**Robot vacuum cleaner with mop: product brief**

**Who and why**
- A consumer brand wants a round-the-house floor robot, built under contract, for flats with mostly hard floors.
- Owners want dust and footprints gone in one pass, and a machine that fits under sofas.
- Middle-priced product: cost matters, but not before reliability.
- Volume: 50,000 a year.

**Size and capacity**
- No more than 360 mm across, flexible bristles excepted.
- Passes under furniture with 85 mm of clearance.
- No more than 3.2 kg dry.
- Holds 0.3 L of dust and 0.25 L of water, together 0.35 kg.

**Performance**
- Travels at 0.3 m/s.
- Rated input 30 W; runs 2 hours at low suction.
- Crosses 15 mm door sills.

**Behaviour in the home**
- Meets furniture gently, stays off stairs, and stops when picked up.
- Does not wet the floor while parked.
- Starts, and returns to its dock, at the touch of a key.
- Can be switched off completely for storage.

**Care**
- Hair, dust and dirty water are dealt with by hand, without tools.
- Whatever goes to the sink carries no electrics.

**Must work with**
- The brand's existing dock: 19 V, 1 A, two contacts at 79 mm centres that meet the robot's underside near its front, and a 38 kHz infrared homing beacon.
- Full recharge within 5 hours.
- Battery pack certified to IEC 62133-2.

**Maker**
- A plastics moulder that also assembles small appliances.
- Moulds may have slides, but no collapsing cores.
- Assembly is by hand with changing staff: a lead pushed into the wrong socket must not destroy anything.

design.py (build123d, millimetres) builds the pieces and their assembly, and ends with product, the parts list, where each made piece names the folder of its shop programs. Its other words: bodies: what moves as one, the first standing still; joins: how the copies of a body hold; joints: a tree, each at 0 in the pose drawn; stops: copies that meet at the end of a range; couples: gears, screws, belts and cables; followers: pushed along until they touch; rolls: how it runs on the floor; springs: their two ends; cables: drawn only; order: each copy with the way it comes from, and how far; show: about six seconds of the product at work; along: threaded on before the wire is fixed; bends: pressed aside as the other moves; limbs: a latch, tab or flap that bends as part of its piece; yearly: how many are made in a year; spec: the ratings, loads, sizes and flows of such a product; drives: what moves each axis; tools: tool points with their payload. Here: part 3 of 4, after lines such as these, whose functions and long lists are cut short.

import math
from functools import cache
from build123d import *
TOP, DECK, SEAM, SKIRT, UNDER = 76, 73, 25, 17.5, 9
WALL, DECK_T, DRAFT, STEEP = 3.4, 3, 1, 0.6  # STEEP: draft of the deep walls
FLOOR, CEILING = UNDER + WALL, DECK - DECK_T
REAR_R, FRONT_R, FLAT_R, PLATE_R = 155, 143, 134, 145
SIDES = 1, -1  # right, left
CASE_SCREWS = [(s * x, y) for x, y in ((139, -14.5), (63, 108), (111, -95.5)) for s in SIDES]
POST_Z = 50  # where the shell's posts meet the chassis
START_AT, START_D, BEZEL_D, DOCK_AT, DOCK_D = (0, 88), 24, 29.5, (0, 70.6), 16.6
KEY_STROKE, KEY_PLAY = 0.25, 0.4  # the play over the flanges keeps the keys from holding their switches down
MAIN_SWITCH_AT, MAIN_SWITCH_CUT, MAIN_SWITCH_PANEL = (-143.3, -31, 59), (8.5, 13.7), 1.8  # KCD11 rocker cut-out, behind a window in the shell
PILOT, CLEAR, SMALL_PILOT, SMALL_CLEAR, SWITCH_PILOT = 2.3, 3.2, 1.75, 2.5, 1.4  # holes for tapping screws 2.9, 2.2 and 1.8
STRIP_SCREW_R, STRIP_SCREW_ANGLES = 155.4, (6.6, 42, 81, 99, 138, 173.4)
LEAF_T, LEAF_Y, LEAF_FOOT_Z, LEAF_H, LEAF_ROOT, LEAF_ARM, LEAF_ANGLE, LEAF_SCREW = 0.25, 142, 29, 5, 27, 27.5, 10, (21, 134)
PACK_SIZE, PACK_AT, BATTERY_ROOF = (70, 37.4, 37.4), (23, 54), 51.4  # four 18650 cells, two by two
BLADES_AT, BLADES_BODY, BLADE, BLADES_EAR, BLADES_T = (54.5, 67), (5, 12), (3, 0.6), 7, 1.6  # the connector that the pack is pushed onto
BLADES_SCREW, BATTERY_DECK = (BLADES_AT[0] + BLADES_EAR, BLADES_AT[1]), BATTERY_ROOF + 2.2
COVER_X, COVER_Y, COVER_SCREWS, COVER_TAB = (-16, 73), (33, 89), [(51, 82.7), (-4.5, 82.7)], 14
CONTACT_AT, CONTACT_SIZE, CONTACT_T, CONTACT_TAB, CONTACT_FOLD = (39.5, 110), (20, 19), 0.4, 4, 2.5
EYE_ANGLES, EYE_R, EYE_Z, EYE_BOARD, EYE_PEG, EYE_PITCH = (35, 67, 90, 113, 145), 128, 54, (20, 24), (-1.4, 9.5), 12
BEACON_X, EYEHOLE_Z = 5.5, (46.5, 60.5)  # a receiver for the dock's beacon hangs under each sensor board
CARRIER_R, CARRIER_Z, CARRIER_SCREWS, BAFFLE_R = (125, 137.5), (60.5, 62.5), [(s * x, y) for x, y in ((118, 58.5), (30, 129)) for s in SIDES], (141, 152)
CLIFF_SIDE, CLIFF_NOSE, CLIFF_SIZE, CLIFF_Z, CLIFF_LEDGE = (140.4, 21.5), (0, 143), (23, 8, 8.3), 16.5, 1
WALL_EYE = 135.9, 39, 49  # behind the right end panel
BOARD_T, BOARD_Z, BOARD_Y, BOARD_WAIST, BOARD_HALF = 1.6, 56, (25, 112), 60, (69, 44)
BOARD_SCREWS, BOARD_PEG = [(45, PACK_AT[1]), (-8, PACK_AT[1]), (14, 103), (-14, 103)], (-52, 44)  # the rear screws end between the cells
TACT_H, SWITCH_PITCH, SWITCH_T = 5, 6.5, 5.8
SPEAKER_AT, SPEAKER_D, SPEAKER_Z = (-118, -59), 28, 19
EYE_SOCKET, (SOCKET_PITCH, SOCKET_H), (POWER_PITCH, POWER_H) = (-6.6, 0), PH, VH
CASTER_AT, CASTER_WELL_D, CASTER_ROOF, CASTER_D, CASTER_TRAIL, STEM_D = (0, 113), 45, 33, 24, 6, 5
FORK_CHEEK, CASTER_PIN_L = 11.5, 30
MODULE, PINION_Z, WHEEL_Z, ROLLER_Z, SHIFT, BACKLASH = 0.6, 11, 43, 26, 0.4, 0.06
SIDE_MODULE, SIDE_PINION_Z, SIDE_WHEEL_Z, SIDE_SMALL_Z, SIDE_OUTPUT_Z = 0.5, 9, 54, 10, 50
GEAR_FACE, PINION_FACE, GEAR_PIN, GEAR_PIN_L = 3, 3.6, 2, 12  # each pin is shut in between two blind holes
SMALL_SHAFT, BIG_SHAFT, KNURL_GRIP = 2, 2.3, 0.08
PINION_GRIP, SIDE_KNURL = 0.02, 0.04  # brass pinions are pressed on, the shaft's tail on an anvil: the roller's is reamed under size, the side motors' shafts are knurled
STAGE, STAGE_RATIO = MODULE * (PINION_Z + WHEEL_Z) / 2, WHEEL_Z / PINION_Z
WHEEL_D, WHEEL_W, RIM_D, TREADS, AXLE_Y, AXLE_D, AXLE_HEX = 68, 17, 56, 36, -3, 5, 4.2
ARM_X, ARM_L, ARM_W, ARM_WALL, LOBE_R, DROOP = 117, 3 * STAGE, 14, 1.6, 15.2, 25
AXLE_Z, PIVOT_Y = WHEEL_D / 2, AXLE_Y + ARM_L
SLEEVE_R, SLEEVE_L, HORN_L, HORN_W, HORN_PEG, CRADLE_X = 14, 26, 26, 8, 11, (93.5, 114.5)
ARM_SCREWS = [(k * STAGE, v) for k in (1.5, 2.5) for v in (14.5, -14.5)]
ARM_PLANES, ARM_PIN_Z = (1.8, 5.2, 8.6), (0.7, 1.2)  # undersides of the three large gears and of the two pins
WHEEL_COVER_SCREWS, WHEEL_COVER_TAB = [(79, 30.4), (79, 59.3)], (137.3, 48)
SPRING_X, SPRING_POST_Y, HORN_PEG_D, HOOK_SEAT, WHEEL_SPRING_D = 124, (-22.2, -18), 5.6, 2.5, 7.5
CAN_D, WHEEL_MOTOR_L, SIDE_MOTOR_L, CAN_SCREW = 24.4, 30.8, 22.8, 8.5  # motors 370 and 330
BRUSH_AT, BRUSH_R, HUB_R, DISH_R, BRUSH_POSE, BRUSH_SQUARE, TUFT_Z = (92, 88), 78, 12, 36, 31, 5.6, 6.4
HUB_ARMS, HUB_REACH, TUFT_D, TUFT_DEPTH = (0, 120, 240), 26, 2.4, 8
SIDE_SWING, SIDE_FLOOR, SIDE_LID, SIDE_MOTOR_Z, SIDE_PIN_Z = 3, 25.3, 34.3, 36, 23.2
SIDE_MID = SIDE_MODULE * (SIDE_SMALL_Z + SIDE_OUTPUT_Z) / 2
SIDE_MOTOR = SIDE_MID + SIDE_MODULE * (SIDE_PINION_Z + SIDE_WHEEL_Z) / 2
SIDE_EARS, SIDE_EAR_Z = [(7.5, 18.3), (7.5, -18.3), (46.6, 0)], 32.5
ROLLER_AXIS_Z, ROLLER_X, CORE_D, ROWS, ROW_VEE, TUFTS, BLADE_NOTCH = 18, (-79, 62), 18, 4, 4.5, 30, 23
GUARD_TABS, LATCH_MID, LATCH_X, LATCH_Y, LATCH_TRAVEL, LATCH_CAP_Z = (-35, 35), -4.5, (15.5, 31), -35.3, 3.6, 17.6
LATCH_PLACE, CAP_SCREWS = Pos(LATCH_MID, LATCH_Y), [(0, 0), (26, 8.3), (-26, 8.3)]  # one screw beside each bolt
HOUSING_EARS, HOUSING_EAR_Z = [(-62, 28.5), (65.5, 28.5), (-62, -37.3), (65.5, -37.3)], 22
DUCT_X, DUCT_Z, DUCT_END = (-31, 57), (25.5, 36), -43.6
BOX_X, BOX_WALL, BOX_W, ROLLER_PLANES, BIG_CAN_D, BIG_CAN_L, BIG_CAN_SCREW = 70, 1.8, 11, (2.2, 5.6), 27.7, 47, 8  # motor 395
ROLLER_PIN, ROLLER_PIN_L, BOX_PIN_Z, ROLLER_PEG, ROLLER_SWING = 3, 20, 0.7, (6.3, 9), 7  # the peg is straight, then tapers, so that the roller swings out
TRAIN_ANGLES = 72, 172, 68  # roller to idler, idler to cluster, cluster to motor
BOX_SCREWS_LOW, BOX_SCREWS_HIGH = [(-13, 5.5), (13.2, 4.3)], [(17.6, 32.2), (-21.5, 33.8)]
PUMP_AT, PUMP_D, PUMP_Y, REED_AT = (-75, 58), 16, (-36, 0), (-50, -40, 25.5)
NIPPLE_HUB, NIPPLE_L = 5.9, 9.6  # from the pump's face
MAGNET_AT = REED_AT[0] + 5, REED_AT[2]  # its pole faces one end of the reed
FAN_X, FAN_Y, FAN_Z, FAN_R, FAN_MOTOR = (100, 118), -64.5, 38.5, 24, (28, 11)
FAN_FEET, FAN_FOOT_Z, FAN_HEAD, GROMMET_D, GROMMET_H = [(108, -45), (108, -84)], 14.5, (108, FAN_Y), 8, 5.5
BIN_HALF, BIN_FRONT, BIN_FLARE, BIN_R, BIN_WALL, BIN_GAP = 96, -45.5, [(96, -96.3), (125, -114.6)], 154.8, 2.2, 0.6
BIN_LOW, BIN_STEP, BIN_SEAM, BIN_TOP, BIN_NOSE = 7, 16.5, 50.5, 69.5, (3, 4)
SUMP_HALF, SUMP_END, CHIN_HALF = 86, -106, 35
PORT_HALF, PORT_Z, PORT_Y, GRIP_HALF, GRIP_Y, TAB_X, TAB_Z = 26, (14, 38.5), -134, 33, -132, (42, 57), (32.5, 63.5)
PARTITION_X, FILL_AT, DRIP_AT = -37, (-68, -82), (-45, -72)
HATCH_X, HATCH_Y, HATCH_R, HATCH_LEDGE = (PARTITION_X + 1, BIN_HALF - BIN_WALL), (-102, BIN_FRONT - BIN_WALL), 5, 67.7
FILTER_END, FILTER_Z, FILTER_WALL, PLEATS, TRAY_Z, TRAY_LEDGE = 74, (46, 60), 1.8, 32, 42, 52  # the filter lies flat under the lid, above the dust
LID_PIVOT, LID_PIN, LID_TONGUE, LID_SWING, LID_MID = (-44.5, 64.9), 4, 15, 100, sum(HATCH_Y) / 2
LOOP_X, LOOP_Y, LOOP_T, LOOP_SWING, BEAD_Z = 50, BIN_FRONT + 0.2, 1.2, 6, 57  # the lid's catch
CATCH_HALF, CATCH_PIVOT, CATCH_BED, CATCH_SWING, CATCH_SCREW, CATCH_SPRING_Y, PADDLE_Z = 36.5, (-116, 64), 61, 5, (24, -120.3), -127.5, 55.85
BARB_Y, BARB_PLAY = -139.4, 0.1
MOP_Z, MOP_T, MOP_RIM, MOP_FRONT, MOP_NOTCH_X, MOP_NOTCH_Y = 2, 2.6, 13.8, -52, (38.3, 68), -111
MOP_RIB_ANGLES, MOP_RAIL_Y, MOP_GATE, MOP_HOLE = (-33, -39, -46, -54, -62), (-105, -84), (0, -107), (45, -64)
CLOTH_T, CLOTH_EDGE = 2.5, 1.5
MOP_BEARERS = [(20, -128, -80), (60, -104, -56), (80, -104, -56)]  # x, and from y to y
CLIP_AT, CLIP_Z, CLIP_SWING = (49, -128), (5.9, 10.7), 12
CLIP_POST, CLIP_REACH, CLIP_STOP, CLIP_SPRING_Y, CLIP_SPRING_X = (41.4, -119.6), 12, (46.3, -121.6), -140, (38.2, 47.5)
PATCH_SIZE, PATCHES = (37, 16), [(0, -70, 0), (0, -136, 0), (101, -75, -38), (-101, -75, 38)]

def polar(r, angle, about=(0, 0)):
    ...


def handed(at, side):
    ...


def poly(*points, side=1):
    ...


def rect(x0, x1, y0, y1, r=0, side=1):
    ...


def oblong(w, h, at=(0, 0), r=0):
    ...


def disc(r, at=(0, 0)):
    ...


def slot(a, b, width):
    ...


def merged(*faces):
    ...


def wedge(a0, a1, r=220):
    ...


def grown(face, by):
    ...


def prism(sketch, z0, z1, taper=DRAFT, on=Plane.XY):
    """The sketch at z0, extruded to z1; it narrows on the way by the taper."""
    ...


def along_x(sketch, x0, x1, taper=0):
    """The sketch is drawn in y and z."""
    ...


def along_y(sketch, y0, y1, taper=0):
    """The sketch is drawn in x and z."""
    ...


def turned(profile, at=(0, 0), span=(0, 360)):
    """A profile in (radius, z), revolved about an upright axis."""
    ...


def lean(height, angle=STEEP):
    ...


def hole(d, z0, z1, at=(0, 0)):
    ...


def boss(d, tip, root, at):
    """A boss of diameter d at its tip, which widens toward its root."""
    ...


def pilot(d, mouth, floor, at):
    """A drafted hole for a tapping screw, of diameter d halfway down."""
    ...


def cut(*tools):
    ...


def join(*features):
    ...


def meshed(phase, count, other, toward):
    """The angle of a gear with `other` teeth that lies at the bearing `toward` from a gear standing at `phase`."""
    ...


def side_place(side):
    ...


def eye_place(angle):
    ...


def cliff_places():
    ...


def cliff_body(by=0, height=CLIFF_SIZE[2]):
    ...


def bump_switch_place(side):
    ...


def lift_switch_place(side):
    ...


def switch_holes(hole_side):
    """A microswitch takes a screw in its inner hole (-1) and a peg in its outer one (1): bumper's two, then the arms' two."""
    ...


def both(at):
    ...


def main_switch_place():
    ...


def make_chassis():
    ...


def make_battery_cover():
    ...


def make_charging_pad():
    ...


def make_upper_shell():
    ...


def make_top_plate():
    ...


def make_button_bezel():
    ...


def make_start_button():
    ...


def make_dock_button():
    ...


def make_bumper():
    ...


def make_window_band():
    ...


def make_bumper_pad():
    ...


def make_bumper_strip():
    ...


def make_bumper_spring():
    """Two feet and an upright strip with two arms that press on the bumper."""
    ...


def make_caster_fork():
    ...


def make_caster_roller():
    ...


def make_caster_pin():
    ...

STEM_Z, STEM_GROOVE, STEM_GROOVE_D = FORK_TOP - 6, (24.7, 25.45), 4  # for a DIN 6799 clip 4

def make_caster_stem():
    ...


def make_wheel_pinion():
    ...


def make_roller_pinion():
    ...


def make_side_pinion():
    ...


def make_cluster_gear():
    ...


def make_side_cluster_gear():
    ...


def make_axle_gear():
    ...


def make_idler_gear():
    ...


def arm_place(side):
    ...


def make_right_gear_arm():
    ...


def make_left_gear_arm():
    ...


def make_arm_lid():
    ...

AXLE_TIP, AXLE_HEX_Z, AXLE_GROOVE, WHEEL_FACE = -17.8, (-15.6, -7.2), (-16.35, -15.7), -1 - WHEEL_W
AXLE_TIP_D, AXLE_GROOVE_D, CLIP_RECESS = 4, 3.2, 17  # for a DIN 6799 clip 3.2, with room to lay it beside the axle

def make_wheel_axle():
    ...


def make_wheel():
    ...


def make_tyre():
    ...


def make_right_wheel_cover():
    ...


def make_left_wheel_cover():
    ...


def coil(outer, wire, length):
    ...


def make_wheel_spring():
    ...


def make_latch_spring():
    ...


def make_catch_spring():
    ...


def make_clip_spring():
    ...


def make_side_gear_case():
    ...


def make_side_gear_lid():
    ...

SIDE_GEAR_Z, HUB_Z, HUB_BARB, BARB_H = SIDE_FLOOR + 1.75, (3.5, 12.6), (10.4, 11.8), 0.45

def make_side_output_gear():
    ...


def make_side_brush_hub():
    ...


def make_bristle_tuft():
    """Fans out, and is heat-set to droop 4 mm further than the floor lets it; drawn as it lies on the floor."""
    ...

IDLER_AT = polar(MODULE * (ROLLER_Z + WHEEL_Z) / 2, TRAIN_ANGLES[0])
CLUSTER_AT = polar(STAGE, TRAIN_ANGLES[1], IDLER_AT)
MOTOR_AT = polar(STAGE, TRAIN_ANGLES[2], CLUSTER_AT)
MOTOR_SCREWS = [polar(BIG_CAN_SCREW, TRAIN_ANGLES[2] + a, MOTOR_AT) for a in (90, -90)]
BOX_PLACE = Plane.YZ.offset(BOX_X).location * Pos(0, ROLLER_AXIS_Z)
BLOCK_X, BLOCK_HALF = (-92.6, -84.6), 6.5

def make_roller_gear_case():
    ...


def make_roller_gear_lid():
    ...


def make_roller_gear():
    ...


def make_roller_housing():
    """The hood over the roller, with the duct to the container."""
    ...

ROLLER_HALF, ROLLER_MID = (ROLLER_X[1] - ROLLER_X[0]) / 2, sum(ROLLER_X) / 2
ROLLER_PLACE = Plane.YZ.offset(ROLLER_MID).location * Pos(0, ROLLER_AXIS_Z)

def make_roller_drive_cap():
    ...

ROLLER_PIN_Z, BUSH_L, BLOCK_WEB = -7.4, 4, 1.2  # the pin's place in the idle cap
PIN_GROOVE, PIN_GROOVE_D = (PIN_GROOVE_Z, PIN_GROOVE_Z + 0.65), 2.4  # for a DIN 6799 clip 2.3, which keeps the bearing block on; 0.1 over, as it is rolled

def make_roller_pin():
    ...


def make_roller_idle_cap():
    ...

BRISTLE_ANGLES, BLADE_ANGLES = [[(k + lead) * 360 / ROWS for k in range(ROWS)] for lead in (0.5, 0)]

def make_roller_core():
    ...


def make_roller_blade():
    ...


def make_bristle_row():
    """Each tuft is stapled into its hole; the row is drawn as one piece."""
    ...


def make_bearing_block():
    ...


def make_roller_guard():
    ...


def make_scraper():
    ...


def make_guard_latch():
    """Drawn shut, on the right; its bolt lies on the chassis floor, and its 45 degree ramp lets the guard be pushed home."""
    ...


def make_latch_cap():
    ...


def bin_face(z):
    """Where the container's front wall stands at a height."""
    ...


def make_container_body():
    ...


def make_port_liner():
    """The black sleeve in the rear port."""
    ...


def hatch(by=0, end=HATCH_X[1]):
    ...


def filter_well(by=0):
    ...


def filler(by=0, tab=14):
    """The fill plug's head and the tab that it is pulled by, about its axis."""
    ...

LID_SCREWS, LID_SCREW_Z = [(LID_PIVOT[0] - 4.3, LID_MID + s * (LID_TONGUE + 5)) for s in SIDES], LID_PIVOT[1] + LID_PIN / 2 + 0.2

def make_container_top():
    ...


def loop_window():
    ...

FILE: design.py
def make_container_lid():
    """Hinged on the left. A fingertip draws the loop on its front edge off the bead, and lifts the lid by it."""
    (x, z), y, t, foot = LID_PIVOT, LOOP_Y, LOOP_T, BEAD_Z - 2.2
    skirt = lambda low: prism(hatch(-2.2) - hatch(-3.7), HATCH_LEDGE + 0.5, low, STEEP)
    tongue = poly((HATCH_X[0], BIN_TOP), (x + 1.5, BIN_TOP), (x - 1.5, z + 1), (x - 1.5, z), (x + 1.8, z), (x + 4.6, HATCH_LEDGE), (HATCH_X[0], HATCH_LEDGE))
    loop = poly((y - 2, BIN_TOP), (y + t, BIN_TOP), (y + t, foot + 1.4), (y + 6, foot + 1.4), (y + 6, foot), (y + 0.6, foot), (y + 0.05, foot + 0.7), (y - 0.1, HATCH_LEDGE), (y - 2, HATCH_LEDGE))
    with BuildPart() as lid:
        join(prism(hatch(1.9), HATCH_LEDGE, BIN_TOP, 0), skirt(HATCH_LEDGE - 4.7))
        join(*[skirt(FILTER_Z[1] + 0.2) & prism(oblong(10, 80, (at, LID_MID)), 0, TOP, -STEEP) for at in (HATCH_X[0] + 16, FILTER_END - 16)])  # legs that keep the filter down
        join(along_y(tongue, LID_MID - LID_TONGUE, LID_MID + LID_TONGUE), along_y(disc(LID_PIN / 2, LID_PIVOT), LID_MID - 22.5, LID_MID + 22.5))
        join(along_x(loop, LOOP_X - 10, LOOP_X + 10))
        cut(loop_window())
    return lid.part


SEAL_Z = HATCH_LEDGE - 4.5, HATCH_LEDGE - 1.3


def make_lid_seal():
    """A band with a lip that flares upward: it leads itself into the hatch, and suction presses it to the wall.."""
    (root, tip), flare, plan = SEAL_Z, 29, hatch(-1.3)
    with BuildPart() as seal:
        join(prism(plan, root, tip, -flare))
        cut(prism(plan, root + 1.75, tip + 1, -flare))
        join(prism(plan, root, HATCH_LEDGE, 0))
        cut(prism(hatch(-2.2), HATCH_LEDGE + 0.5, root - 1, STEEP))
    return seal.part


def finger_room():
    """The dish in the latch, open to the rear and, behind the barb, to the top."""
    back, roof, lip = GRIP_Y - 3, BIN_TOP - 2.2, BARB_Y - 1.1
    dish = along_y(rect(2 - GRIP_HALF, GRIP_HALF - 2, PADDLE_Z + 1.7, TOP + 4, 3), -BIN_R - 1, back, 6)
    return dish & along_x(poly((back + 1, PADDLE_Z), (back + 1, roof - 0.4), (lip, roof), (lip, TOP), (-170, TOP), (-170, PADDLE_Z)), -40, 40)


def make_container_latch():
    """A finger in its dish presses it down, which draws its barb out of the deck."""
    (py, pz), top = CATCH_PIVOT, BIN_TOP - 0.2
    plan = merged(rect(-20, 20, -140, py), rect(-21, 21, py - 3, py + 6), rect(-CATCH_HALF, CATCH_HALF, -160, py - 9)) & disc(BIN_R - 0.1)
    section = poly((py + 6, pz + 1), (py - 5, pz + 1), (py - 8, top), (-170, top), (-170, top - 2), (py - 9, top - 2), (py - 6, pz - 1), (py + 6, pz - 1))
    with BuildPart() as latch:
        join(along_x(section, -40, 40) & prism(plan, 0, TOP, 0))
        join(prism(rect(0.4 - GRIP_HALF, GRIP_HALF - 0.4, -160, GRIP_Y - 1) & disc(BIN_R - 0.2), top - 1, PADDLE_Z, STEEP))
        cut(finger_room())
        join(along_x(disc(1.5, CATCH_PIVOT), -CATCH_SCREW[0] - 2.5, CATCH_SCREW[0] + 2.5), prism(rect(-10, 10, py + 4.2, py + 6), pz, CATCH_BED, 0))
        arc = lambda z: (BARB_Y + (z - CEILING) * (CEILING + 1 - pz) / (py - BARB_Y), z)  # the barb's face follows its swing
        join(along_x(poly(arc(top - 1), arc(CEILING + 1.6), (BARB_Y + 1.4, CEILING + 1.6), (BARB_Y + 6, top - 0.1), (BARB_Y + 6, top - 1)), -8, 8))
    return latch.part


def make_fill_plug():
    with BuildPart() as plug:
        join(prism(filler(), 0, 1.8, 0), turned([(4, 0), (4.3, -4.5), (5.6, -4.5), (6.8, -2.7), (6.4, -2.1), (6.4, 0)]))
    return plug.part


def make_pump_nipple():
    with BuildPart() as nipple:  # its hub stands on the pump's face, and its thin lip spreads on the valve's flange
        join(turned([(1.4, 0), (2.6, 0), (2.6, NIPPLE_HUB - 0.3), (4, NIPPLE_L), (3.45, NIPPLE_L), (2.15, NIPPLE_HUB), (1.4, NIPPLE_HUB)]))
    return nipple.part


# Flat pieces cut from sheet: length, width, thickness, border and corner, or diameters and thickness
INLET_FLAP = DUCT_X[1] - DUCT_X[0] + 4, DUCT_Z[1] - DUCT_Z[0] + 8, 0.5
PORT_FLAP = 42, 18, 1
DUCT_GASKET = DUCT_X[1] - DUCT_X[0] + 6, DUCT_Z[1] - DUCT_Z[0] + 6, 3, 3
BATTERY_PAD = 46, 30, 1.5
FILTER_GASKET = FILTER_END - HATCH_X[0] + 0.8, HATCH_Y[1] - HATCH_Y[0] + 0.8, 0.5, 3.3, HATCH_R + 0.4  # its free edge wipes the well
FAN_GASKET = 28, 20, 5.5
FELT_WASHER = 18, 7.9, 1.5


def sheet(w, h, t, border=0, r=2):
    with BuildPart() as piece:
        with BuildSketch():
            RectangleRounded(w, h, r)
            if border:
                RectangleRounded(w - 2 * border, h - 2 * border, max(r - border, 2), mode=Mode.SUBTRACT)
        extrude(amount=t)
    return piece.part


def washer(outer, bore, t):
    return coil(outer, (outer - bore) / 2, t)


def make_inlet_flap():
    return sheet(*INLET_FLAP)


def make_port_flap():
    return sheet(*PORT_FLAP)


def make_duct_gasket():
    return sheet(*DUCT_GASKET)


def make_filter_gasket():
    return sheet(*FILTER_GASKET)


def make_battery_pad():
    return sheet(*BATTERY_PAD)


def make_blower_gasket():
    return washer(*FAN_GASKET)


def make_felt_washer():
    return washer(*FELT_WASHER)


# ---------------------------------------------------------------- mop plate

def patch_place(x, y, angle):
    return Pos(x, y) * Rot(0, 0, angle)


MOP_HOOK = [(94, MOP_Z + MOP_T), (96.1, MOP_Z + MOP_T), (96, BIN_LOW + 4.2), (SUMP_HALF + 0.15, BIN_LOW + 4.2), (SUMP_HALF + 0.15, BIN_LOW + 2.2), (93.9, BIN_LOW + 2.2)]


def mop_window(side):
    return rect(SUMP_HALF, 94, MOP_RAIL_Y[0] - 7.5, MOP_RAIL_Y[1] + 2, 1.5, side)


def mop_notch(side):
    """The clip's recess, with a seat for its spring in the slanting wall; the rim stops the clip's tail."""
    (n0, n1), y = MOP_NOTCH_X, CLIP_SPRING_Y
    plan = poly((n0, MOP_NOTCH_Y), (n1, MOP_NOTCH_Y), (n1, -160), (44, -160), (44, -145.6), (38.2, -145.6), (43, -122), (n0, -122), side=side)
    return prism(merged(plan, rect(CLIP_SPRING_X[0] - 0.1, 43, y - 2, y + 2.8, side=side)), MOP_Z - 1, MOP_RIM - 1.8)


def mop_plan():
    right = [(98, MOP_FRONT), (99.5, -42), (118.5, -42), (120, MOP_FRONT), (124, MOP_FRONT), (133, -100), (133, -170)]
    return (poly(*right, *[handed(p, -1) for p in reversed(right)]) & disc(REAR_R)).face()


def make_mop_plate():
    top, roof, n1 = MOP_Z + MOP_T, MOP_RIM - 1.8, MOP_NOTCH_X[1]
    px, py = CLIP_POST
    with BuildPart() as plate:
        join(prism(mop_plan(), MOP_Z, MOP_RIM))
        rims = [merged(rect(n1, 140, -170, -74, side=s) - disc(REAR_R - 8), rect(CHIN_HALF + 0.6, n1 + 2, -170, MOP_NOTCH_Y + 2, side=s)) for s in SIDES]
        cut(prism(rect(-150, 150, -180, 0), top, 20, 0).cut(*[prism(rim, top, 21) for rim in rims]))
        for s in SIDES:
            mirror_angle = lambda a: 90 - s * (90 - a)
            spans = [sorted((mirror_angle(a0 - 0.3), mirror_angle(a1 + 0.3))) for a0, a1 in zip(MOP_RIB_ANGLES, MOP_RIB_ANGLES[1:])]
            cut(*[prism(wedge(*span) & (disc(REAR_R - 1.6) - disc(REAR_R - 6.4)), MOP_Z - 1, roof) for span in spans])
            cut(mop_notch(s), prism(poly((35, -123.8), (40.7, -123.8), (38.4, -135.4), (35, -135.4), side=s), top, 20, -DRAFT))
            cut(prism(rect(px - 2.1, px + 2.1, py - 2.1, -105, side=s), top, 20, -DRAFT))
            join(boss(7.6, CLIP_Z[1] + 0.2, roof + 1, handed(CLIP_AT, s)), hole(5.9, CLIP_Z[0] - 0.2, roof, handed(CLIP_AT, s)), boss(2.4, CLIP_Z[0] + 1.5, roof + 1, handed(CLIP_STOP, s)))
            cut(hole(PILOT, 0, 20, handed(CLIP_AT, s)), prism(mop_window(s), 0, top + 1, 0), hole(4.5, 0, top + 1, handed(MOP_HOLE, s)))
            join(*[prism(rect(x - 0.8, x + 0.8, y0, y1, side=s), top - 1, BIN_LOW - 0.2) for x, y0, y1 in MOP_BEARERS])  # they bear under the container
            join(along_y(poly(*MOP_HOOK, side=s), *MOP_RAIL_Y))
        gutter = [(DRIP_AT, (0, DRIP_AT[1])), ((0, DRIP_AT[1]), (0, MOP_HOLE[1])), both(MOP_HOLE)]  # from the valve to the middle, and on to both holes
        cut(prism(merged(*[slot(a, b, 3) for a, b in gutter]), top - 0.8, top + 1, 0))
        cut(turned([(2.2, MOP_Z - 1), (4, MOP_Z - 1), (4, MOP_Z), (3, MOP_Z + 0.5), (2.2, MOP_Z + 0.5)], MOP_GATE))  # the dimple round the gate
        cut(*[prism(oblong(PATCH_SIZE[0] + 1.4, PATCH_SIZE[1] + 1.4), MOP_Z - 1, MOP_Z + 0.5, 0).moved(patch_place(*p)) for p in PATCHES])
    return plate.part


def make_mop_clip():
    """About its screw, for the right side; turned over, it serves the left. Pinching the tail inward takes the hook off its post."""
    half, seat_x = (CLIP_Z[1] - CLIP_Z[0]) / 2, CLIP_SPRING_X[1] - CLIP_AT[0]
    face = [polar(CLIP_REACH + 0.2, a) for a in (127.5, 122, 116)]  # an arc about the pivot
    hook = poly((-1, 2), (1.4, 2), (-0.1, 13.4), (-2.2, 15.6), (-5.4, 15.6), (-7.5, 11), *face, (-4.4, 13.2), (-3, 13.4), (-2.1, 12.6))
    tail = poly((-2, -2), (2, -2), (2.6, -7), *[p for y in (-8, -11, -14) for p in ((3.6, y), (3.7, y - 1.4), (2.9, y - 1.9))], (3.8, -17.2), (-1, -18.6))
    plan = merged(disc(4.4), hook, tail)
    with BuildPart() as clip:
        join(prism(plan, -half, half, 0))
        join(along_x(disc(1.2, (CLIP_SPRING_Y - CLIP_AT[1], 0)), seat_x - 2.5, seat_x + 1))  # for the spring
        cut(hole(6.2, -5, 5))
    return clip.part


def make_mop_cloth():
    with BuildPart() as cloth:
        join(prism(grown(mop_plan(), CLOTH_EDGE), 0, CLOTH_T, 0))
    return cloth.part


# ---------------------------------------------------------------- boards

def main_board_outline():
    (y0, y1), (wide, narrow) = BOARD_Y, BOARD_HALF
    right = [(wide, y0), (wide, BOARD_WAIST), (narrow, BOARD_WAIST), (narrow, y1 - 10), (narrow - 10, y1)]
    return right + [handed(p, -1) for p in reversed(right)]


def make_main_board():
    with BuildPart() as board:
        join(prism(poly(*main_board_outline()), 0, BOARD_T, 0))
        cut(*[hole(2.7, -1, 3, at) for at in BOARD_SCREWS], hole(2.2, -1, 3, BOARD_PEG))
    return board.part


def make_sensor_board():
    with BuildPart() as board:
        join(prism(oblong(*EYE_BOARD), 0, BOARD_T, 0))
        cut(hole(2.7, -1, 3), hole(2.2, -1, 3, EYE_PEG))
    return board.part


def make_sensor_carrier():
    """The boards hang under its roof."""
    (inner, outer), (low, top), board, half = CARRIER_R, CARRIER_Z, EYE_Z + BOARD_T, EYE_PITCH / 2
    edge, (short, long) = EYE_BOARD[0] / 2 + 0.3, [r - EYE_R for r in BAFFLE_R]
    span = wedge(EYE_ANGLES[0] - 11, EYE_ANGLES[-1] + 11)
    baffle = lambda y, reach: prism(rect(3, reach, y - 0.7, y + 0.7), low + 1, EYE_Z - 1.5, STEEP) - prism(rect(0, edge, -20, 20), board, 0, -STEEP)
    with BuildPart() as carrier:
        join(prism((disc(outer) - disc(inner)) & span, top, low), prism((disc(outer) - disc(outer - 1.4)) & span, top, top + 3))
        with Locations(*[eye_place(a) * Pos(0, 0, -EYE_Z) for a in EYE_ANGLES]):
            join(prism(rect(3, long + 0.3, 1.7 - half, half - 1.7), top, low), prism(rect(3, short + 0.3, -half - 3.7, half + 3.7), top, low))
            join(*[baffle(s * y, reach) for y, reach in ((half - 2.7, long), (half + 2.7, short)) for s in SIDES])
            join(boss(4.6, board, top, (0, 0)), boss(3.2, board, top, EYE_PEG), hole(1.9, EYE_Z - 0.5, board, EYE_PEG))
            cut(pilot(SMALL_PILOT, board, top + 1, (0, 0)), prism(rect(2.5, BEACON_X + 1.3, 1 - half, half - 1), board + 1.7, 0, 0))  # clear of the beacon receiver's pins
        cut(*[hole(SMALL_CLEAR, low - 1, top + 1, at) for at in CARRIER_SCREWS], *[hole(7.6, low - 1, top + 1, at) for at in CASE_SCREWS[2:4]])
    return carrier.part


# ---------------------------------------------------------------- bought parts

def screw(d, length, head, height, point=True):
    tip = [(0, -length), (0.1 * d, -length), (d / 2, 0.8 * d - length)] if point else [(0, -length), (0.38 * d, -length), (d / 2, 0.12 * d - length)]
    with BuildPart() as part:
        join(turned(tip + [(d / 2, 0), (head / 2, 0), (head / 2, height * 0.5), (head * 0.33, height), (0, height)]))
        cut(prism(merged(oblong(d, d / 4), oblong(d / 4, d)), height * 0.4, height + 1, 0))
    return part.part


def make_case_screw():
    return screw(2.9, 13, 5.5, 2.4)


def make_housing_screw():
    return screw(2.9, 9.5, 5.5, 2.4)


def make_switch_screw():
    return screw(1.8, 10, 3.4, 1.5)


def make_small_screw():
    return screw(2.2, 9.5, 4.2, 1.8)


def make_short_screw():
    return screw(2.2, 6.5, 4.2, 1.8)


def make_long_screw():
    return screw(2.2, 16, 4.2, 1.8)


def make_flange_screw():
    with BuildPart() as part:
        join(screw(2.9, 8, 5.5, 2.2), hole(8.6, 0, 0.7))
    return part.part


def make_wheel_motor_screw():
    return screw(3, 5, 5.6, 2.4, False)


def make_side_motor_screw():
    return screw(2, 4, 4, 1.6, False)


def make_roller_motor_screw():
    return screw(2.5, 5, 5, 2.1, False)


def dowel(d, length):
    with BuildPart() as pin:
        Cylinder(d / 2, length, align=(Align.CENTER, Align.CENTER, Align.MIN))
        chamfer(pin.edges().filter_by(GeomType.CIRCLE), d / 10)
    return pin.part


def make_gear_pin():
    return dowel(GEAR_PIN, GEAR_PIN_L)


def e_clip(groove, outer, t):
    with BuildPart() as clip:
        add(washer(outer, groove, t))
        cut(prism(poly((0, 0.42 * groove), (0, -0.42 * groove), (outer, -0.55 * groove), (outer, 0.55 * groove)), -1, 2, 0))
    return clip.part


def make_axle_clip():
    return e_clip(AXLE_GROOVE_D, 7, 0.6)


def make_stem_clip():
    return e_clip(STEM_GROOVE_D, 9, 0.7)


def make_roller_clip():
    return e_clip(PIN_GROOVE_D, 6, 0.6)


def make_axle_bush():
    return washer(9, AXLE_D + 0.04, 8)


def make_roller_bush():
    return washer(6, 3.04, BUSH_L)


def make_grommet():
    return washer(GROMMET_D + 0.3, 3.2, GROMMET_H)


def can(d, length, boss_d, boss_h, shaft, thread, pitch):
    """A brushed motor: its face on z = 0, its screws along y."""
    with BuildPart() as motor:
        join(hole(d, 3 - length, 0))
        fillet(motor.edges().group_by(Axis.Z)[-1], 0.8)
        join(hole(d - 1, -length, 3 - length), hole(boss_d, 0, boss_h), hole(boss_d, -length - 1.5, -length))
        join(*[prism(oblong(2, 0.4, (0, s * d * 0.35)), -length - 2.5, -length, 0) for s in SIDES])
        cut(hole(shaft + 0.05, -length - 2, 3), *[hole(thread, -4, 1, (0, s * pitch)) for s in SIDES])
    return motor.part


def make_wheel_motor():
    with BuildPart() as motor:
        add(can(CAN_D, WHEEL_MOTOR_L, 6.4, 1.4, SMALL_SHAFT, 3, CAN_SCREW))
        join(turned(rect(1.5, 10, -WHEEL_MOTOR_L - 2.6, -WHEEL_MOTOR_L - 1.4)), prism(oblong(2.6, 8, (7.8, 0)), -WHEEL_MOTOR_L - 6, -WHEEL_MOTOR_L - 2, 0))  # Hall board and its socket
    return motor.part


def make_wheel_rotor():
    with BuildPart() as rotor:
        join(hole(SMALL_SHAFT, -WHEEL_MOTOR_L - 6, 6), hole(12, -WHEEL_MOTOR_L - 5.6, -WHEEL_MOTOR_L - 3.2))  # the shaft, knurled at its tip, and the magnet disc
    return rotor.part


def make_side_motor():
    return can(CAN_D, SIDE_MOTOR_L, 6, 1.2, SMALL_SHAFT, 2, CAN_SCREW)


def make_side_rotor():
    with BuildPart() as rotor:
        join(dowel(SMALL_SHAFT, SIDE_MOTOR_L + 7), hole(SMALL_SHAFT + SIDE_KNURL, 0.5, 3.7))  # the shaft and its knurl
    return rotor.part


def make_roller_motor():
    return can(BIG_CAN_D, BIG_CAN_L, 10, 2, BIG_SHAFT, 2.5, BIG_CAN_SCREW)


def make_roller_rotor():
    return dowel(BIG_SHAFT, BIG_CAN_L + 9)

def make_blower():
    """Scroll with its motor, three pegs, and an outlet that faces the grille."""
    (x0, x1), axis = FAN_X, (FAN_Y, FAN_Z)
    outlet = lambda t: along_x(rect(FAN_Y + 8 + t, FAN_Y + FAN_R - 1 - t, FAN_Z + 11.5 + t, FAN_Z + FAN_R - t, 2), x0 + t, x1 + 14 + t)
    with BuildPart() as blower:
        join(along_x(disc(FAN_R, axis), x0, x1), along_x(disc(FAN_MOTOR[0] / 2, axis), x1, x1 + FAN_MOTOR[1]), outlet(0))
        join(*[t for at in FAN_FEET for t in (hole(7, FAN_FOOT_Z + GROMMET_H, FAN_Z - 6, at), hole(3.4, FAN_FOOT_Z + 0.5, FAN_Z - 6, at))])
        join(hole(7, FAN_Z + FAN_R - 1, CEILING - GROMMET_H, FAN_HEAD), hole(3.4, FAN_Z + FAN_R, CEILING - 0.5, FAN_HEAD))
        cut(along_x(disc(FAN_R - 1.4, axis), x0 + 1.4, x1 - 1.4), along_x(disc(10, axis), x0 - 1, x0 + 2), outlet(1.4), along_x(disc(1.52, axis), x1 - 2, x1 + 3))
    return blower.part


def make_impeller():
    with BuildPart() as impeller:
        join(hole(39, 11, 12), hole(14, 7, 14), hole(3, 13, 18.5))
        with Locations((0, 0, 5.5)):
            with PolarLocations(14, 9):
                Box(11, 0.8, 11, rotation=(0, 0, 40))
    return impeller.part


def make_pump():
    """Along z, its spout at the top."""
    length = PUMP_Y[1] - PUMP_Y[0]
    with BuildPart() as pump:
        join(hole(PUMP_D, 0, length), hole(3, length, length + 5.5), *[prism(oblong(0.4, 2, (s * 5, 0)), -2.5, 0, 0) for s in SIDES])
        cut(hole(1.6, length - 3, length + 6), turned(rect(PUMP_D / 2 - 0.4, 9, 21, 22)))
    return pump.part


def make_battery():
    length, width, _ = PACK_SIZE
    with BuildPart() as pack:
        join(along_x(merged(*[disc(width / 4 + 0.1, (y, z)) for y in (0.1 - width / 4, width / 4 - 0.1) for z in (0.1 - width / 4, width / 4 - 0.1)], oblong(width - 4, width - 18), oblong(width - 18, width - 4)), -length / 2, length / 2))
        join(along_x(oblong(width, width, r=2), length / 2 - 7, length / 2))  # the cap over its protection board, with three contact slots
        join(prism(rect(0, length / 2 - 6, -5, 5), 0.3 - width / 2, 0.6 - width / 2, 0))  # the tab that it is pulled out by
        cut(*[blade.moved(Pos(BLADES_AT[0] - PACK_AT[0], BLADES_AT[1] - PACK_AT[1])) for blade in blades(width / 2 - 7, width)])
    return pack.part


def blades(z0, z1):
    return [prism(oblong(*BLADE, (0, k * POWER_PITCH)), z0, z1, 0) for k in (-1, 0, 1)]


def make_battery_connector():
    """On the roof of the battery's bay, its blades hanging down."""
    w, h = BLADES_BODY
    with BuildPart() as connector:
        join(prism(oblong(w, h), -2.8, BLADES_T, 0), prism(rect(-w / 2, BLADES_EAR + 2.6, -h / 2 + 1, h / 2 - 1, 1), 0, BLADES_T, 0), *blades(-9, -2))
        cut(hole(SMALL_CLEAR, -1, 3, (BLADES_EAR, 0)))
    return connector.part


def make_duckbill_valve():
    with BuildPart() as valve:  # the bead behind the wall keeps it in; it opens toward -z, and is drawn open
        join(turned([(1.1, 1), (4.2, 1), (4.2, 0), (2.7, 0), (2.7, -BIN_WALL), (3, -BIN_WALL - 0.3), (1.2, -BIN_WALL - 2.2), (0.3, -BIN_WALL - 2.2), (1.1, -BIN_WALL)]))
    return valve.part


LEVER_HINGE, LEVER_L, LEVER_REST, LEVER_END = (-5.4, 5.3), 18, 12.5, 2  # it changes over at 7 degrees


def make_switch_case():
    with BuildPart() as case:
        join(prism(rect(-6.4, 6.4, -1.5, 5), -SWITCH_T / 2, SWITCH_T / 2, 0), *[prism(rect(x - 0.25, x + 0.25, -5, -1), -0.6, 0.6, 0) for x in (-5.08, 0, 5.08)])
        cut(*[hole(2, -3, 3, (x, 0)) for x in (-SWITCH_PITCH / 2, SWITCH_PITCH / 2)], hole(1.3, -1.7, 1.7, LEVER_HINGE))
    return case.part


def make_switch_lever():
    with BuildPart() as lever:
        join(hole(1.2, -1.6, 1.6), prism(rect(0, LEVER_L, -0.15, 0.15), -1.6, 1.6, 0))
    return lever.part


def make_tact_case():
    with BuildPart() as case:
        join(prism(oblong(6, 6), 0, 3.5, 0))
        cut(hole(3.6, 2 - KEY_STROKE, 4))
    return case.part


def make_tact_plunger():
    return dowel(3.5, TACT_H - 2)


def make_main_switch():
    (w, h), back = MAIN_SWITCH_CUT, -MAIN_SWITCH_PANEL - 0.2
    wing = [(5.2, -10), (5.9, -10), (h / 2 + 0.45, back), (h / 2 - 0.15, back), (5.2, -9.3)]
    with BuildPart() as switch:
        join(prism(oblong(10.5, 15, r=0.6), 0, 1.5, 0), prism(oblong(w - 0.1, h - 0.2), -1.4, 0, 0), prism(oblong(w - 0.1, 10.8), -10.5, 0, 0))
        join(*[along_x(poly(*wing, side=s), -2, 2) for s in SIDES], *[prism(oblong(2.8, 0.5, (0, y)), -16.5, -10, 0) for y in (0, 5)])
        join(along_x(poly((-5, 1), (5, 1), (5, 3.7), (0, 2.2), (-5, 1.7)), -3.2, 3.2))
    return switch.part


def make_infrared_module():
    with BuildPart() as module:
        add(cliff_body())
        cut(*[prism(oblong(9.5, 6.4, (x, 0), 1), -1, 3.5, 0) for x in (-5.5, 5.5)])
        with Locations((-5.5, 0, 3.2), (5.5, 0, 3.2)):
            Sphere(2.5)
    return module.part


def make_reed_switch():
    with BuildPart() as reed:
        Box(14, 3, 3)
    return reed.part


def make_magnet():
    with BuildPart() as magnet:
        Cylinder(3, 1, align=(Align.CENTER, Align.CENTER, Align.MIN))
    return magnet.part


def make_speaker():
    r = SPEAKER_D / 2
    with BuildPart() as speaker:
        join(turned([(0, 1.6), (r - 2, 0.6), (r - 2, 0), (r, 0), (r, 1.5), (r - 3, 3), (6.5, 3), (6.5, 5), (0, 5)]))
    return speaker.part


FILTER_MID, FILTER_FLANGE_Z = ((HATCH_X[0] + FILTER_END) / 2, LID_MID), FILTER_Z[1] - 1.5


def make_hepa_filter():
    (low, top), (x0, x1), (y0, y1) = FILTER_Z, (HATCH_X[0] + 3.5, FILTER_END - 3.5), (HATCH_Y[0] + 3.5, HATCH_Y[1] - 3.5)
    pleats = [(x0 + k * (x1 - x0) / (2 * PLEATS), top - 2.5 if k % 2 else low + 0.3) for k in range(2 * PLEATS + 1)]
    with BuildPart() as cassette:
        join(prism(filter_well(-2.9) - filter_well(-3.9), low, top, 0), prism(filter_well(-1.6) - filter_well(-3.9), FILTER_FLANGE_Z, top, 0))
        join(along_y(poly(*pleats, *[(x, z + 2) for x, z in reversed(pleats)]), y0, y1))
        join(prism(rect(x0, x1, LID_MID - 0.6, LID_MID + 0.6), top - 2, top, 0), along_y(oblong(24, 8, (FILTER_MID[0], top + 3), 1), LID_MID - 0.6, LID_MID + 0.6))  # the tab that it is lifted out by
    return cassette.part


def make_mesh_filter():
    """A tray that hangs on the well's ledge. The cassette stands on its ribs, and it is lifted out by them; its mesh is drawn as slots."""
    (x, y), width = FILTER_MID, HATCH_Y[1] - HATCH_Y[0] - 5
    with BuildPart() as tray:
        join(prism(filter_well(-1.7), TRAY_Z, TRAY_LEDGE, 0), prism(filter_well(-0.2), TRAY_LEDGE, TRAY_LEDGE + 1.2, 0))
        cut(prism(filter_well(-2.7), TRAY_Z + 0.8, TOP, 0))
        join(*[prism(oblong(1.2, width, (x + dx, y)), TRAY_Z, FILTER_Z[0], 0) for dx in (-17, 17)])
        cut(*[prism(oblong(2.6, width - 4, (x + 3.4 * k, y)), TRAY_Z - 1, TRAY_Z + 1, 0) for k in range(-14, 15) if abs(k) != 5])
    return tray.part


def make_hook_patch():
    with BuildPart() as patch:
        Box(*PATCH_SIZE, 1, align=(Align.CENTER, Align.CENTER, Align.MAX))
    return patch.part


# ---------------------------------------------------------------- assembly

FLIP = Rot(180, 0, 0)


def facing(origin, z_dir, x_dir=None):
    return Plane(origin, x_dir=x_dir, z_dir=z_dir).location


ARMS, SIDE_DRIVES = [arm_place(s) for s in SIDES], [side_place(s) for s in SIDES]
SWITCHES = [place(s) for place in (bump_switch_place, lift_switch_place) for s in SIDES]
BRUSHES = [Pos(*handed(BRUSH_AT, s)) * Rot(0, 0, 90 - s * (90 - BRUSH_POSE)) for s in SIDES]
BOARD_TOP, LATCH_SPRING_Z, CLIP_MID = BOARD_Z + BOARD_T, FLOOR + 2.5, sum(CLIP_Z) / 2
IDLE_CAP_PLACE = ROLLER_PLACE * Pos(0, 0, -ROLLER_HALF) * FLIP

# the angles at which the teeth mesh
ARM_PHASES = [meshed(0, PINION_Z, WHEEL_Z, 0)]
for _ in range(2):
    ARM_PHASES.append(meshed(ARM_PHASES[-1], PINION_Z, WHEEL_Z, 0))
IDLER_PHASE = meshed(0, ROLLER_Z, WHEEL_Z, TRAIN_ANGLES[0])
CLUSTER_PHASE = meshed(IDLER_PHASE, WHEEL_Z, PINION_Z, TRAIN_ANGLES[1])
SIDE_PHASES = [meshed(90 - s * (90 - BRUSH_POSE) - 90 - s * (90 - SIDE_SWING), SIDE_OUTPUT_Z, SIDE_SMALL_Z, 0) for s in SIDES]
HUBS = [arm * Pos(ARM_L, 0) * Rot(0, 0, ARM_PHASES[2]) for arm in ARMS]

if __name__ == "__main__":
    small_screw, short_screw, flange_screw = make_small_screw(), make_short_screw(), make_flange_screw()
    cluster_gear, gear_pin, infrared_module, valve = make_cluster_gear(), make_gear_pin(), make_infrared_module(), make_duckbill_valve()

    def copies(piece, places):
        return [place * piece for place in places]

    assembly = Compound(children=[
        make_chassis(),  # Chassis-1
        make_upper_shell(),  # Upper shell-1
        make_top_plate(),  # Top plate-1
        make_button_bezel(),  # Button bezel-1
        make_start_button(),  # Start button-1
        make_dock_button(),  # Dock button-1
        make_bumper(),  # Bumper-1
        make_window_band(),  # Window band-1
        make_bumper_pad(),  # Bumper pad-1
        make_bumper_strip(),  # Bumper strip-1
        make_bumper_spring(),  # Bumper spring-1
        make_battery_cover(),  # Battery cover-1
        Pos(*PACK_AT, FLOOR + 0.6 + PACK_SIZE[2] / 2) * make_battery(),  # Battery-1
        Pos(*BLADES_AT, BATTERY_DECK) * make_battery_connector(),  # Battery connector-1
        Pos(*PACK_AT, BATTERY_ROOF - BATTERY_PAD[2]) * Pos(-4.5, 0) * make_battery_pad(),  # Battery pad-1
        *copies(make_charging_pad(), [Pos(*at, UNDER) for at in both(CONTACT_AT)]),  # Charging pad
        Pos(*CASTER_AT) * make_caster_fork(),  # Caster fork-1
        Pos(*CASTER_AT, STEM_Z) * make_caster_stem(),  # Caster stem-1
        Pos(*CASTER_AT, STEM_Z + STEM_GROOVE[0] + 0.03) * make_stem_clip(),  # Stem clip-1
        facing((0, CASTER_AT[1] - CASTER_TRAIL, CASTER_D / 2), (1, 0, 0)) * make_caster_roller(),  # Caster roller-1
        facing((-CASTER_PIN_L / 2, CASTER_AT[1] - CASTER_TRAIL, CASTER_D / 2), (1, 0, 0)) * make_caster_pin(),  # Caster pin-1
        make_right_wheel_cover(),  # Right wheel cover-1
        make_left_wheel_cover(),  # Left wheel cover-1
        ARMS[0] * make_right_gear_arm(),  # Right gear arm-1
        ARMS[1] * make_left_gear_arm(),  # Left gear arm-1
        *copies(make_arm_lid(), ARMS),  # Arm lid
        *copies(make_wheel_motor(), ARMS),  # Wheel motor
        *copies(make_wheel_rotor(), ARMS),  # Wheel rotor
        *copies(make_wheel_motor_screw(), [arm * Pos(0, s * CAN_SCREW, ARM_WALL) for arm in ARMS for s in SIDES]),  # Wheel motor screw
        *copies(make_wheel_pinion(), [arm * Pos(0, 0, ARM_PLANES[0]) for arm in ARMS]),  # Wheel pinion
        *copies(gear_pin, [arm * Pos(k * STAGE, 0, z) for arm in ARMS for k, z in enumerate(ARM_PIN_Z, 1)]),  # Gear pin
        *copies(cluster_gear, [arm * Pos((k + 1) * STAGE, 0, ARM_PLANES[k]) * Rot(0, 0, ARM_PHASES[k]) for arm in ARMS for k in (0, 1)]),  # Cluster gear
        *copies(make_axle_gear(), [hub * Pos(0, 0, ARM_PLANES[2]) for hub in HUBS]),  # Axle gear
        *copies(make_axle_bush(), [hub * Pos(0, 0, -7) for hub in HUBS]),  # Axle bush
        *copies(make_wheel_axle(), HUBS),  # Wheel axle
        *copies(make_wheel(), HUBS),  # Wheel
        *copies(make_tyre(), HUBS),  # Tyre
        *copies(make_axle_clip(), [hub * Pos(0, 0, AXLE_GROOVE[0] + 0.03) for hub in HUBS]),  # Axle clip
        *copies(make_wheel_spring(), [facing((s * SPRING_X, SPRING_POST_Y[0], AXLE_Z + HORN_L), (0, 1, 0)) for s in SIDES]),  # Wheel spring
        *copies(make_side_gear_case(), SIDE_DRIVES),  # Side gear case
        *copies(make_side_gear_lid(), SIDE_DRIVES),  # Side gear lid
        *copies(make_side_motor(), [p * Pos(SIDE_MOTOR, 0, SIDE_MOTOR_Z) * FLIP for p in SIDE_DRIVES]),  # Side motor
        *copies(make_side_rotor(), [p * Pos(SIDE_MOTOR, 0, SIDE_MOTOR_Z - 6) for p in SIDE_DRIVES]),  # Side rotor
        *copies(make_side_motor_screw(), [p * Pos(SIDE_MOTOR, s * CAN_SCREW, SIDE_LID) * FLIP for p in SIDE_DRIVES for s in SIDES]),  # Side motor screw
        *copies(make_side_pinion(), [p * Pos(SIDE_MOTOR, 0, SIDE_LID - 4) * Rot(0, 0, meshed(a, SIDE_WHEEL_Z, SIDE_PINION_Z, 0)) for p, a in zip(SIDE_DRIVES, SIDE_PHASES)]),  # Side pinion
        *copies(make_side_cluster_gear(), [p * Pos(SIDE_MID, 0, SIDE_GEAR_Z + GEAR_FACE + PINION_FACE) * Rot(0, 0, a) * FLIP for p, a in zip(SIDE_DRIVES, SIDE_PHASES)]),  # Side cluster gear
        *copies(gear_pin, [p * Pos(SIDE_MID, 0, SIDE_PIN_Z) for p in SIDE_DRIVES]),  # Gear pin
        *copies(make_side_output_gear(), BRUSHES),  # Side output gear
        *copies(make_felt_washer(), [p * Pos(0, 0, 13) for p in BRUSHES]),  # Felt washer
        *copies(make_side_brush_hub(), BRUSHES),  # Side brush hub
        *copies(make_bristle_tuft(), [p * Rot(0, 0, a) for p in BRUSHES for a in HUB_ARMS]),  # Bristle tuft
        make_roller_housing(),  # Roller housing-1
        BOX_PLACE * make_roller_gear_case(),  # Roller gear case-1
        BOX_PLACE * make_roller_gear_lid(),  # Roller gear lid-1
        BOX_PLACE * Pos(*MOTOR_AT) * Rot(0, 0, TRAIN_ANGLES[2]) * make_roller_motor(),  # Roller motor-1
        BOX_PLACE * Pos(*MOTOR_AT, -BIG_CAN_L - 1) * make_roller_rotor(),  # Roller rotor-1
        *copies(make_roller_motor_screw(), [BOX_PLACE * Pos(*at, BOX_WALL) for at in MOTOR_SCREWS]),  # Roller motor screw
        BOX_PLACE * Pos(*MOTOR_AT, ROLLER_PLANES[0]) * Rot(0, 0, meshed(CLUSTER_PHASE, WHEEL_Z, PINION_Z, TRAIN_ANGLES[2])) * make_roller_pinion(),  # Roller pinion-1
        BOX_PLACE * Pos(*CLUSTER_AT, ROLLER_PLANES[0]) * Rot(0, 0, CLUSTER_PHASE) * cluster_gear,  # Cluster gear-5
        BOX_PLACE * Pos(*IDLER_AT, ROLLER_PLANES[1]) * Rot(0, 0, IDLER_PHASE) * make_idler_gear(),  # Idler gear-1
        *copies(gear_pin, [BOX_PLACE * Pos(*at, BOX_PIN_Z) for at in (CLUSTER_AT, IDLER_AT)]),  # Gear pin
        BOX_PLACE * make_roller_gear(),  # Roller gear-1
        ROLLER_PLACE * make_roller_core(),  # Roller core-1
        ROLLER_PLACE * Pos(0, 0, ROLLER_HALF) * make_roller_drive_cap(),  # Roller drive cap-1
        IDLE_CAP_PLACE * make_roller_idle_cap(),  # Roller idle cap-1
        *copies(make_roller_blade(), [ROLLER_PLACE * Rot(0, 0, a) for a in BLADE_ANGLES]),  # Roller blade
        *copies(make_bristle_row(), [ROLLER_PLACE * Rot(0, 0, a) for a in BRISTLE_ANGLES]),  # Bristle row
        IDLE_CAP_PLACE * Pos(0, 0, ROLLER_PIN_Z) * make_roller_pin(),  # Roller pin-1
        IDLE_CAP_PLACE * Pos(0, 0, ROLLER_PIN_Z + PIN_GROOVE[0] + 0.03) * make_roller_clip(),  # Roller clip-1
        facing((BLOCK_X[1], 0, ROLLER_AXIS_Z), (-1, 0, 0), (0, 1, 0)) * make_bearing_block(),  # Bearing block-1
        facing((BLOCK_X[1], 0, ROLLER_AXIS_Z), (-1, 0, 0)) * make_roller_bush(),  # Roller bush-1
        make_roller_guard(),  # Roller guard-1
        make_scraper(),  # Scraper-1
        *copies(make_guard_latch(), [LATCH_PLACE * Rot(0, 0, a) for a in (0, 180)]),  # Guard latch
        *copies(make_latch_spring(), [facing((LATCH_MID + s * 4.05, LATCH_Y, LATCH_SPRING_Z), (s, 0, 0)) for s in SIDES]),  # Latch spring
        LATCH_PLACE * Pos(0, 0, LATCH_CAP_Z) * make_latch_cap(),  # Latch cap-1
        facing(((DUCT_X[0] + DUCT_X[1]) / 2, DUCT_END, sum(DUCT_Z) / 2), (0, -1, 0), (1, 0, 0)) * make_duct_gasket(),  # Duct gasket-1
        facing((PUMP_AT[0], PUMP_Y[1], PUMP_AT[1]), (0, -1, 0), (1, 0, 0)) * make_pump(),  # Pump-1
        facing((PUMP_AT[0], PUMP_Y[0], PUMP_AT[1]), (0, -1, 0)) * make_pump_nipple(),  # Pump nipple-1
        Pos(*REED_AT) * make_reed_switch(),  # Reed switch-1
        make_blower(),  # Blower-1
        facing((FAN_X[0] + 2, FAN_Y, FAN_Z), (1, 0, 0)) * make_impeller(),  # Impeller-1
        *copies(make_grommet(), [*[Pos(*at, FAN_FOOT_Z) for at in FAN_FEET], Pos(*FAN_HEAD, CEILING - GROMMET_H)]),  # Grommet
        facing((FAN_X[0], FAN_Y, FAN_Z), (-1, 0, 0)) * make_blower_gasket(),  # Blower gasket-1
        make_container_body(),  # Container body-1
        make_container_top(),  # Container top-1
        make_container_lid(),  # Container lid-1
        make_lid_seal(),  # Lid seal-1
        make_container_latch(),  # Container latch-1
        Pos(0, CATCH_SPRING_Y, CATCH_BED) * make_catch_spring(),  # Catch spring-1
        Pos(*FILL_AT, BIN_TOP - 2) * make_fill_plug(),  # Fill plug-1
        Pos(*DRIP_AT, BIN_LOW + BIN_WALL) * valve,  # Duckbill valve-1
        facing((PUMP_AT[0], bin_face(PUMP_AT[1]), PUMP_AT[1]), (0, 1, 0)) * valve,  # Duckbill valve-2
        facing((sum(DUCT_X) / 2, bin_face(sum(DUCT_Z) / 2) - BIN_WALL, sum(DUCT_Z) / 2), (0, -1, lean(1)), (1, 0, 0)) * make_inlet_flap(),  # Inlet flap-1
        facing((0, PORT_Y, sum(PORT_Z) / 2 - 1), (0, -1, 0), (1, 0, 0)) * make_port_flap(),  # Port flap-1
        make_port_liner(),  # Port liner-1
        make_hepa_filter(),  # HEPA filter-1
        Pos(*FILTER_MID, FILTER_FLANGE_Z - FILTER_GASKET[2]) * make_filter_gasket(),  # Filter gasket-1
        make_mesh_filter(),  # Mesh filter-1
        facing((MAGNET_AT[0], bin_face(MAGNET_AT[1]) - 1.05, MAGNET_AT[1]), (0, 1, 0)) * make_magnet(),  # Magnet-1
        make_mop_plate(),  # Mop plate-1
        *copies(make_mop_clip(), [Pos(*handed(CLIP_AT, s), CLIP_MID) * Rot(0, 90 - 90 * s, 0) for s in SIDES]),  # Mop clip
        *copies(make_clip_spring(), [facing((s * CLIP_SPRING_X[0], CLIP_SPRING_Y, CLIP_MID), (s, 0, 0)) for s in SIDES]),  # Clip spring
        *copies(make_hook_patch(), [patch_place(*p) * Pos(0, 0, MOP_Z + 0.5) for p in PATCHES]),  # Hook patch
        make_mop_cloth(),  # Mop cloth-1
        Pos(0, 0, BOARD_Z) * make_main_board(),  # Main board-1
        *copies(make_sensor_board(), [eye_place(a) for a in EYE_ANGLES]),  # Sensor board
        make_sensor_carrier(),  # Sensor carrier-1
        *copies(make_tact_case(), [Pos(*at, BOARD_TOP) for at in (START_AT, DOCK_AT)]),  # Tact switch
        *copies(make_tact_plunger(), [Pos(*at, BOARD_TOP + 2) for at in (START_AT, DOCK_AT)]),  # Tact plunger
        *copies(make_switch_case(), SWITCHES),  # Microswitch
        *copies(make_switch_lever(), [place * Pos(*LEVER_HINGE) * Rot(0, 0, LEVER_REST) for place in SWITCHES]),  # Switch lever
        *copies(infrared_module, [*cliff_places(), facing((WALL_EYE[0] + CLIFF_SIZE[2], *WALL_EYE[1:]), (-1, 0, 0), (0, 0, 1))]),  # Infrared module
        main_switch_place().location * make_main_switch(),  # Main switch-1
        Pos(*SPEAKER_AT, SPEAKER_Z) * make_speaker(),  # Speaker-1
        *copies(make_case_screw(), [Pos(*at, POST_Z - WALL) * FLIP for at in CASE_SCREWS]),  # Case screw
        *copies(make_housing_screw(), [Pos(*at, HOUSING_EAR_Z + 2) for at in HOUSING_EARS]),  # Housing screw
        *copies(make_switch_screw(), [Pos(x, y, z + SWITCH_T) for x, y, z in switch_holes(-1)]),  # Switch screw
        *copies(small_screw, [arm * Pos(*at, ARM_W) for arm in ARMS for at in ARM_SCREWS]),  # Small screw

        *copies(small_screw, [Pos(*handed(at, s), z) * FLIP for s in SIDES for at, z in [(p, 12) for p in WHEEL_COVER_SCREWS] + [(WHEEL_COVER_TAB, SKIRT - 2)]]),  # Small screw
        *copies(small_screw, [p * Pos(*at, SIDE_MOTOR_Z) for p in SIDE_DRIVES for at in SIDE_EARS]),  # Small screw
        *copies(small_screw, [Pos(*polar(STRIP_SCREW_R, a), SEAM - 2.5) * FLIP for a in STRIP_SCREW_ANGLES]),  # Small screw
        *copies(small_screw, [Pos(*at, 11.5) * FLIP for at in COVER_SCREWS]),  # Small screw
        *copies(small_screw, [Pos(*at, LEAF_FOOT_Z + LEAF_T) for at in both(LEAF_SCREW)]),  # Small screw
        *copies(small_screw, [BOX_PLACE * Pos(*at, BOX_W) for at in BOX_SCREWS_LOW]),  # Small screw
        *copies(make_long_screw(), [BOX_PLACE * Pos(*at, BOX_W) for at in BOX_SCREWS_HIGH]),  # Long screw
        *copies(short_screw, [Pos(*at, BOARD_TOP) for at in BOARD_SCREWS]),  # Short screw
        *copies(short_screw, [eye_place(a) * FLIP for a in EYE_ANGLES]),  # Short screw
        *copies(short_screw, [LATCH_PLACE * Pos(*at, LATCH_CAP_Z + 1.8) for at in CAP_SCREWS]),  # Short screw
        Pos(*BLADES_SCREW, BATTERY_DECK + BLADES_T) * short_screw,  # Short screw-13
        *copies(short_screw, [Pos(*at, CARRIER_Z[1]) for at in CARRIER_SCREWS]),  # Short screw
        *copies(flange_screw, [Pos(*at, CATCH_PIVOT[1] + 1.7) for at in both(CATCH_SCREW)]),  # Flange screw
        *copies(flange_screw, [Pos(*at, CLIP_Z[0] - 0.2) * FLIP for at in both(CLIP_AT)]),  # Flange screw
        *copies(flange_screw, [Pos(*at, LID_SCREW_Z) for at in LID_SCREWS]),  # Flange screw
    ])


# ---------------------------------------------------------------- product

def made(material, finish, *names, **more):
    return {name: {"folder": name.lower().replace(" ", "_"), "material": material, "finish": finish, **more} for name in names}


def bought(name, material, finish, grams, **more):
    return {"bought": name, "material": material, "finish": finish, "grams": grams, **more}


def tapped(d, pitch, spacing):
    return [{"male": False, "d": d, "pitch": pitch, "from": [0, s * spacing, 0], "to": [0, s * spacing, -3]} for s in SIDES]


def of(name, *numbers):
    return [f"{name}-{n}" for n in numbers]


def run(name, first, last):
    return of(name, *range(first, last + 1))


def point(place, *at):
    return list((place * Pos(*at)).position)


def way(place, *toward):
    return [b - a for a, b in zip(point(place, 0, 0, 0), point(place, *toward))]


def hinge(name, on, at, axis, **more):
    return {"name": name, "type": "hinge", "on": on, "moves": name, "at": list(at), "axis": list(axis), **more}


def slide(name, on, at, axis, travel, **more):
    return {"name": name, "type": "slide", "on": on, "moves": name, "at": list(at), "axis": list(axis), "range": [0, travel], **more}


def gearing(follows, drive, ratio, follower, driver):
    return {"follows": follows, "drive": drive, "ratio": -ratio, "between": [follower, driver]}


def put(names, source=None, travel=40, **more):
    names = [names] if isinstance(names, str) else names
    return {"put": names, **({"from": list(source), "travel": travel} if source else {}), **more}


def group(name, *steps):
    return {"group": name, "steps": list(steps)}


UP, DOWN, AHEAD, BEHIND, RIGHT, LEFT = (0, 0, 1), (0, 0, -1), (0, 1, 0), (0, -1, 0), (1, 0, 0), (-1, 0, 0)
BLACK, RUBBER, SMOKED, ACETAL = "#19191b plastic", "black rubber", "#303238 clear", "acetal (POM)"
WHEEL_MOTOR, SIDE_BRUSH_MOTOR = "brushed DC motor 370, 12 V 6 W, 6000 rpm, with knurled shaft and Hall encoder", "brushed DC motor 330, 12 V 2 W, 6000 rpm, with knurled shaft"
ROLLER_MOTOR, BLOWER = "brushed DC motor 395, 12 V 12 W, 9500 rpm", "brushless blower motor with scroll and impeller, 48 mm, 14.4 V 25 W, 24000 rpm, with driver and speed signal"
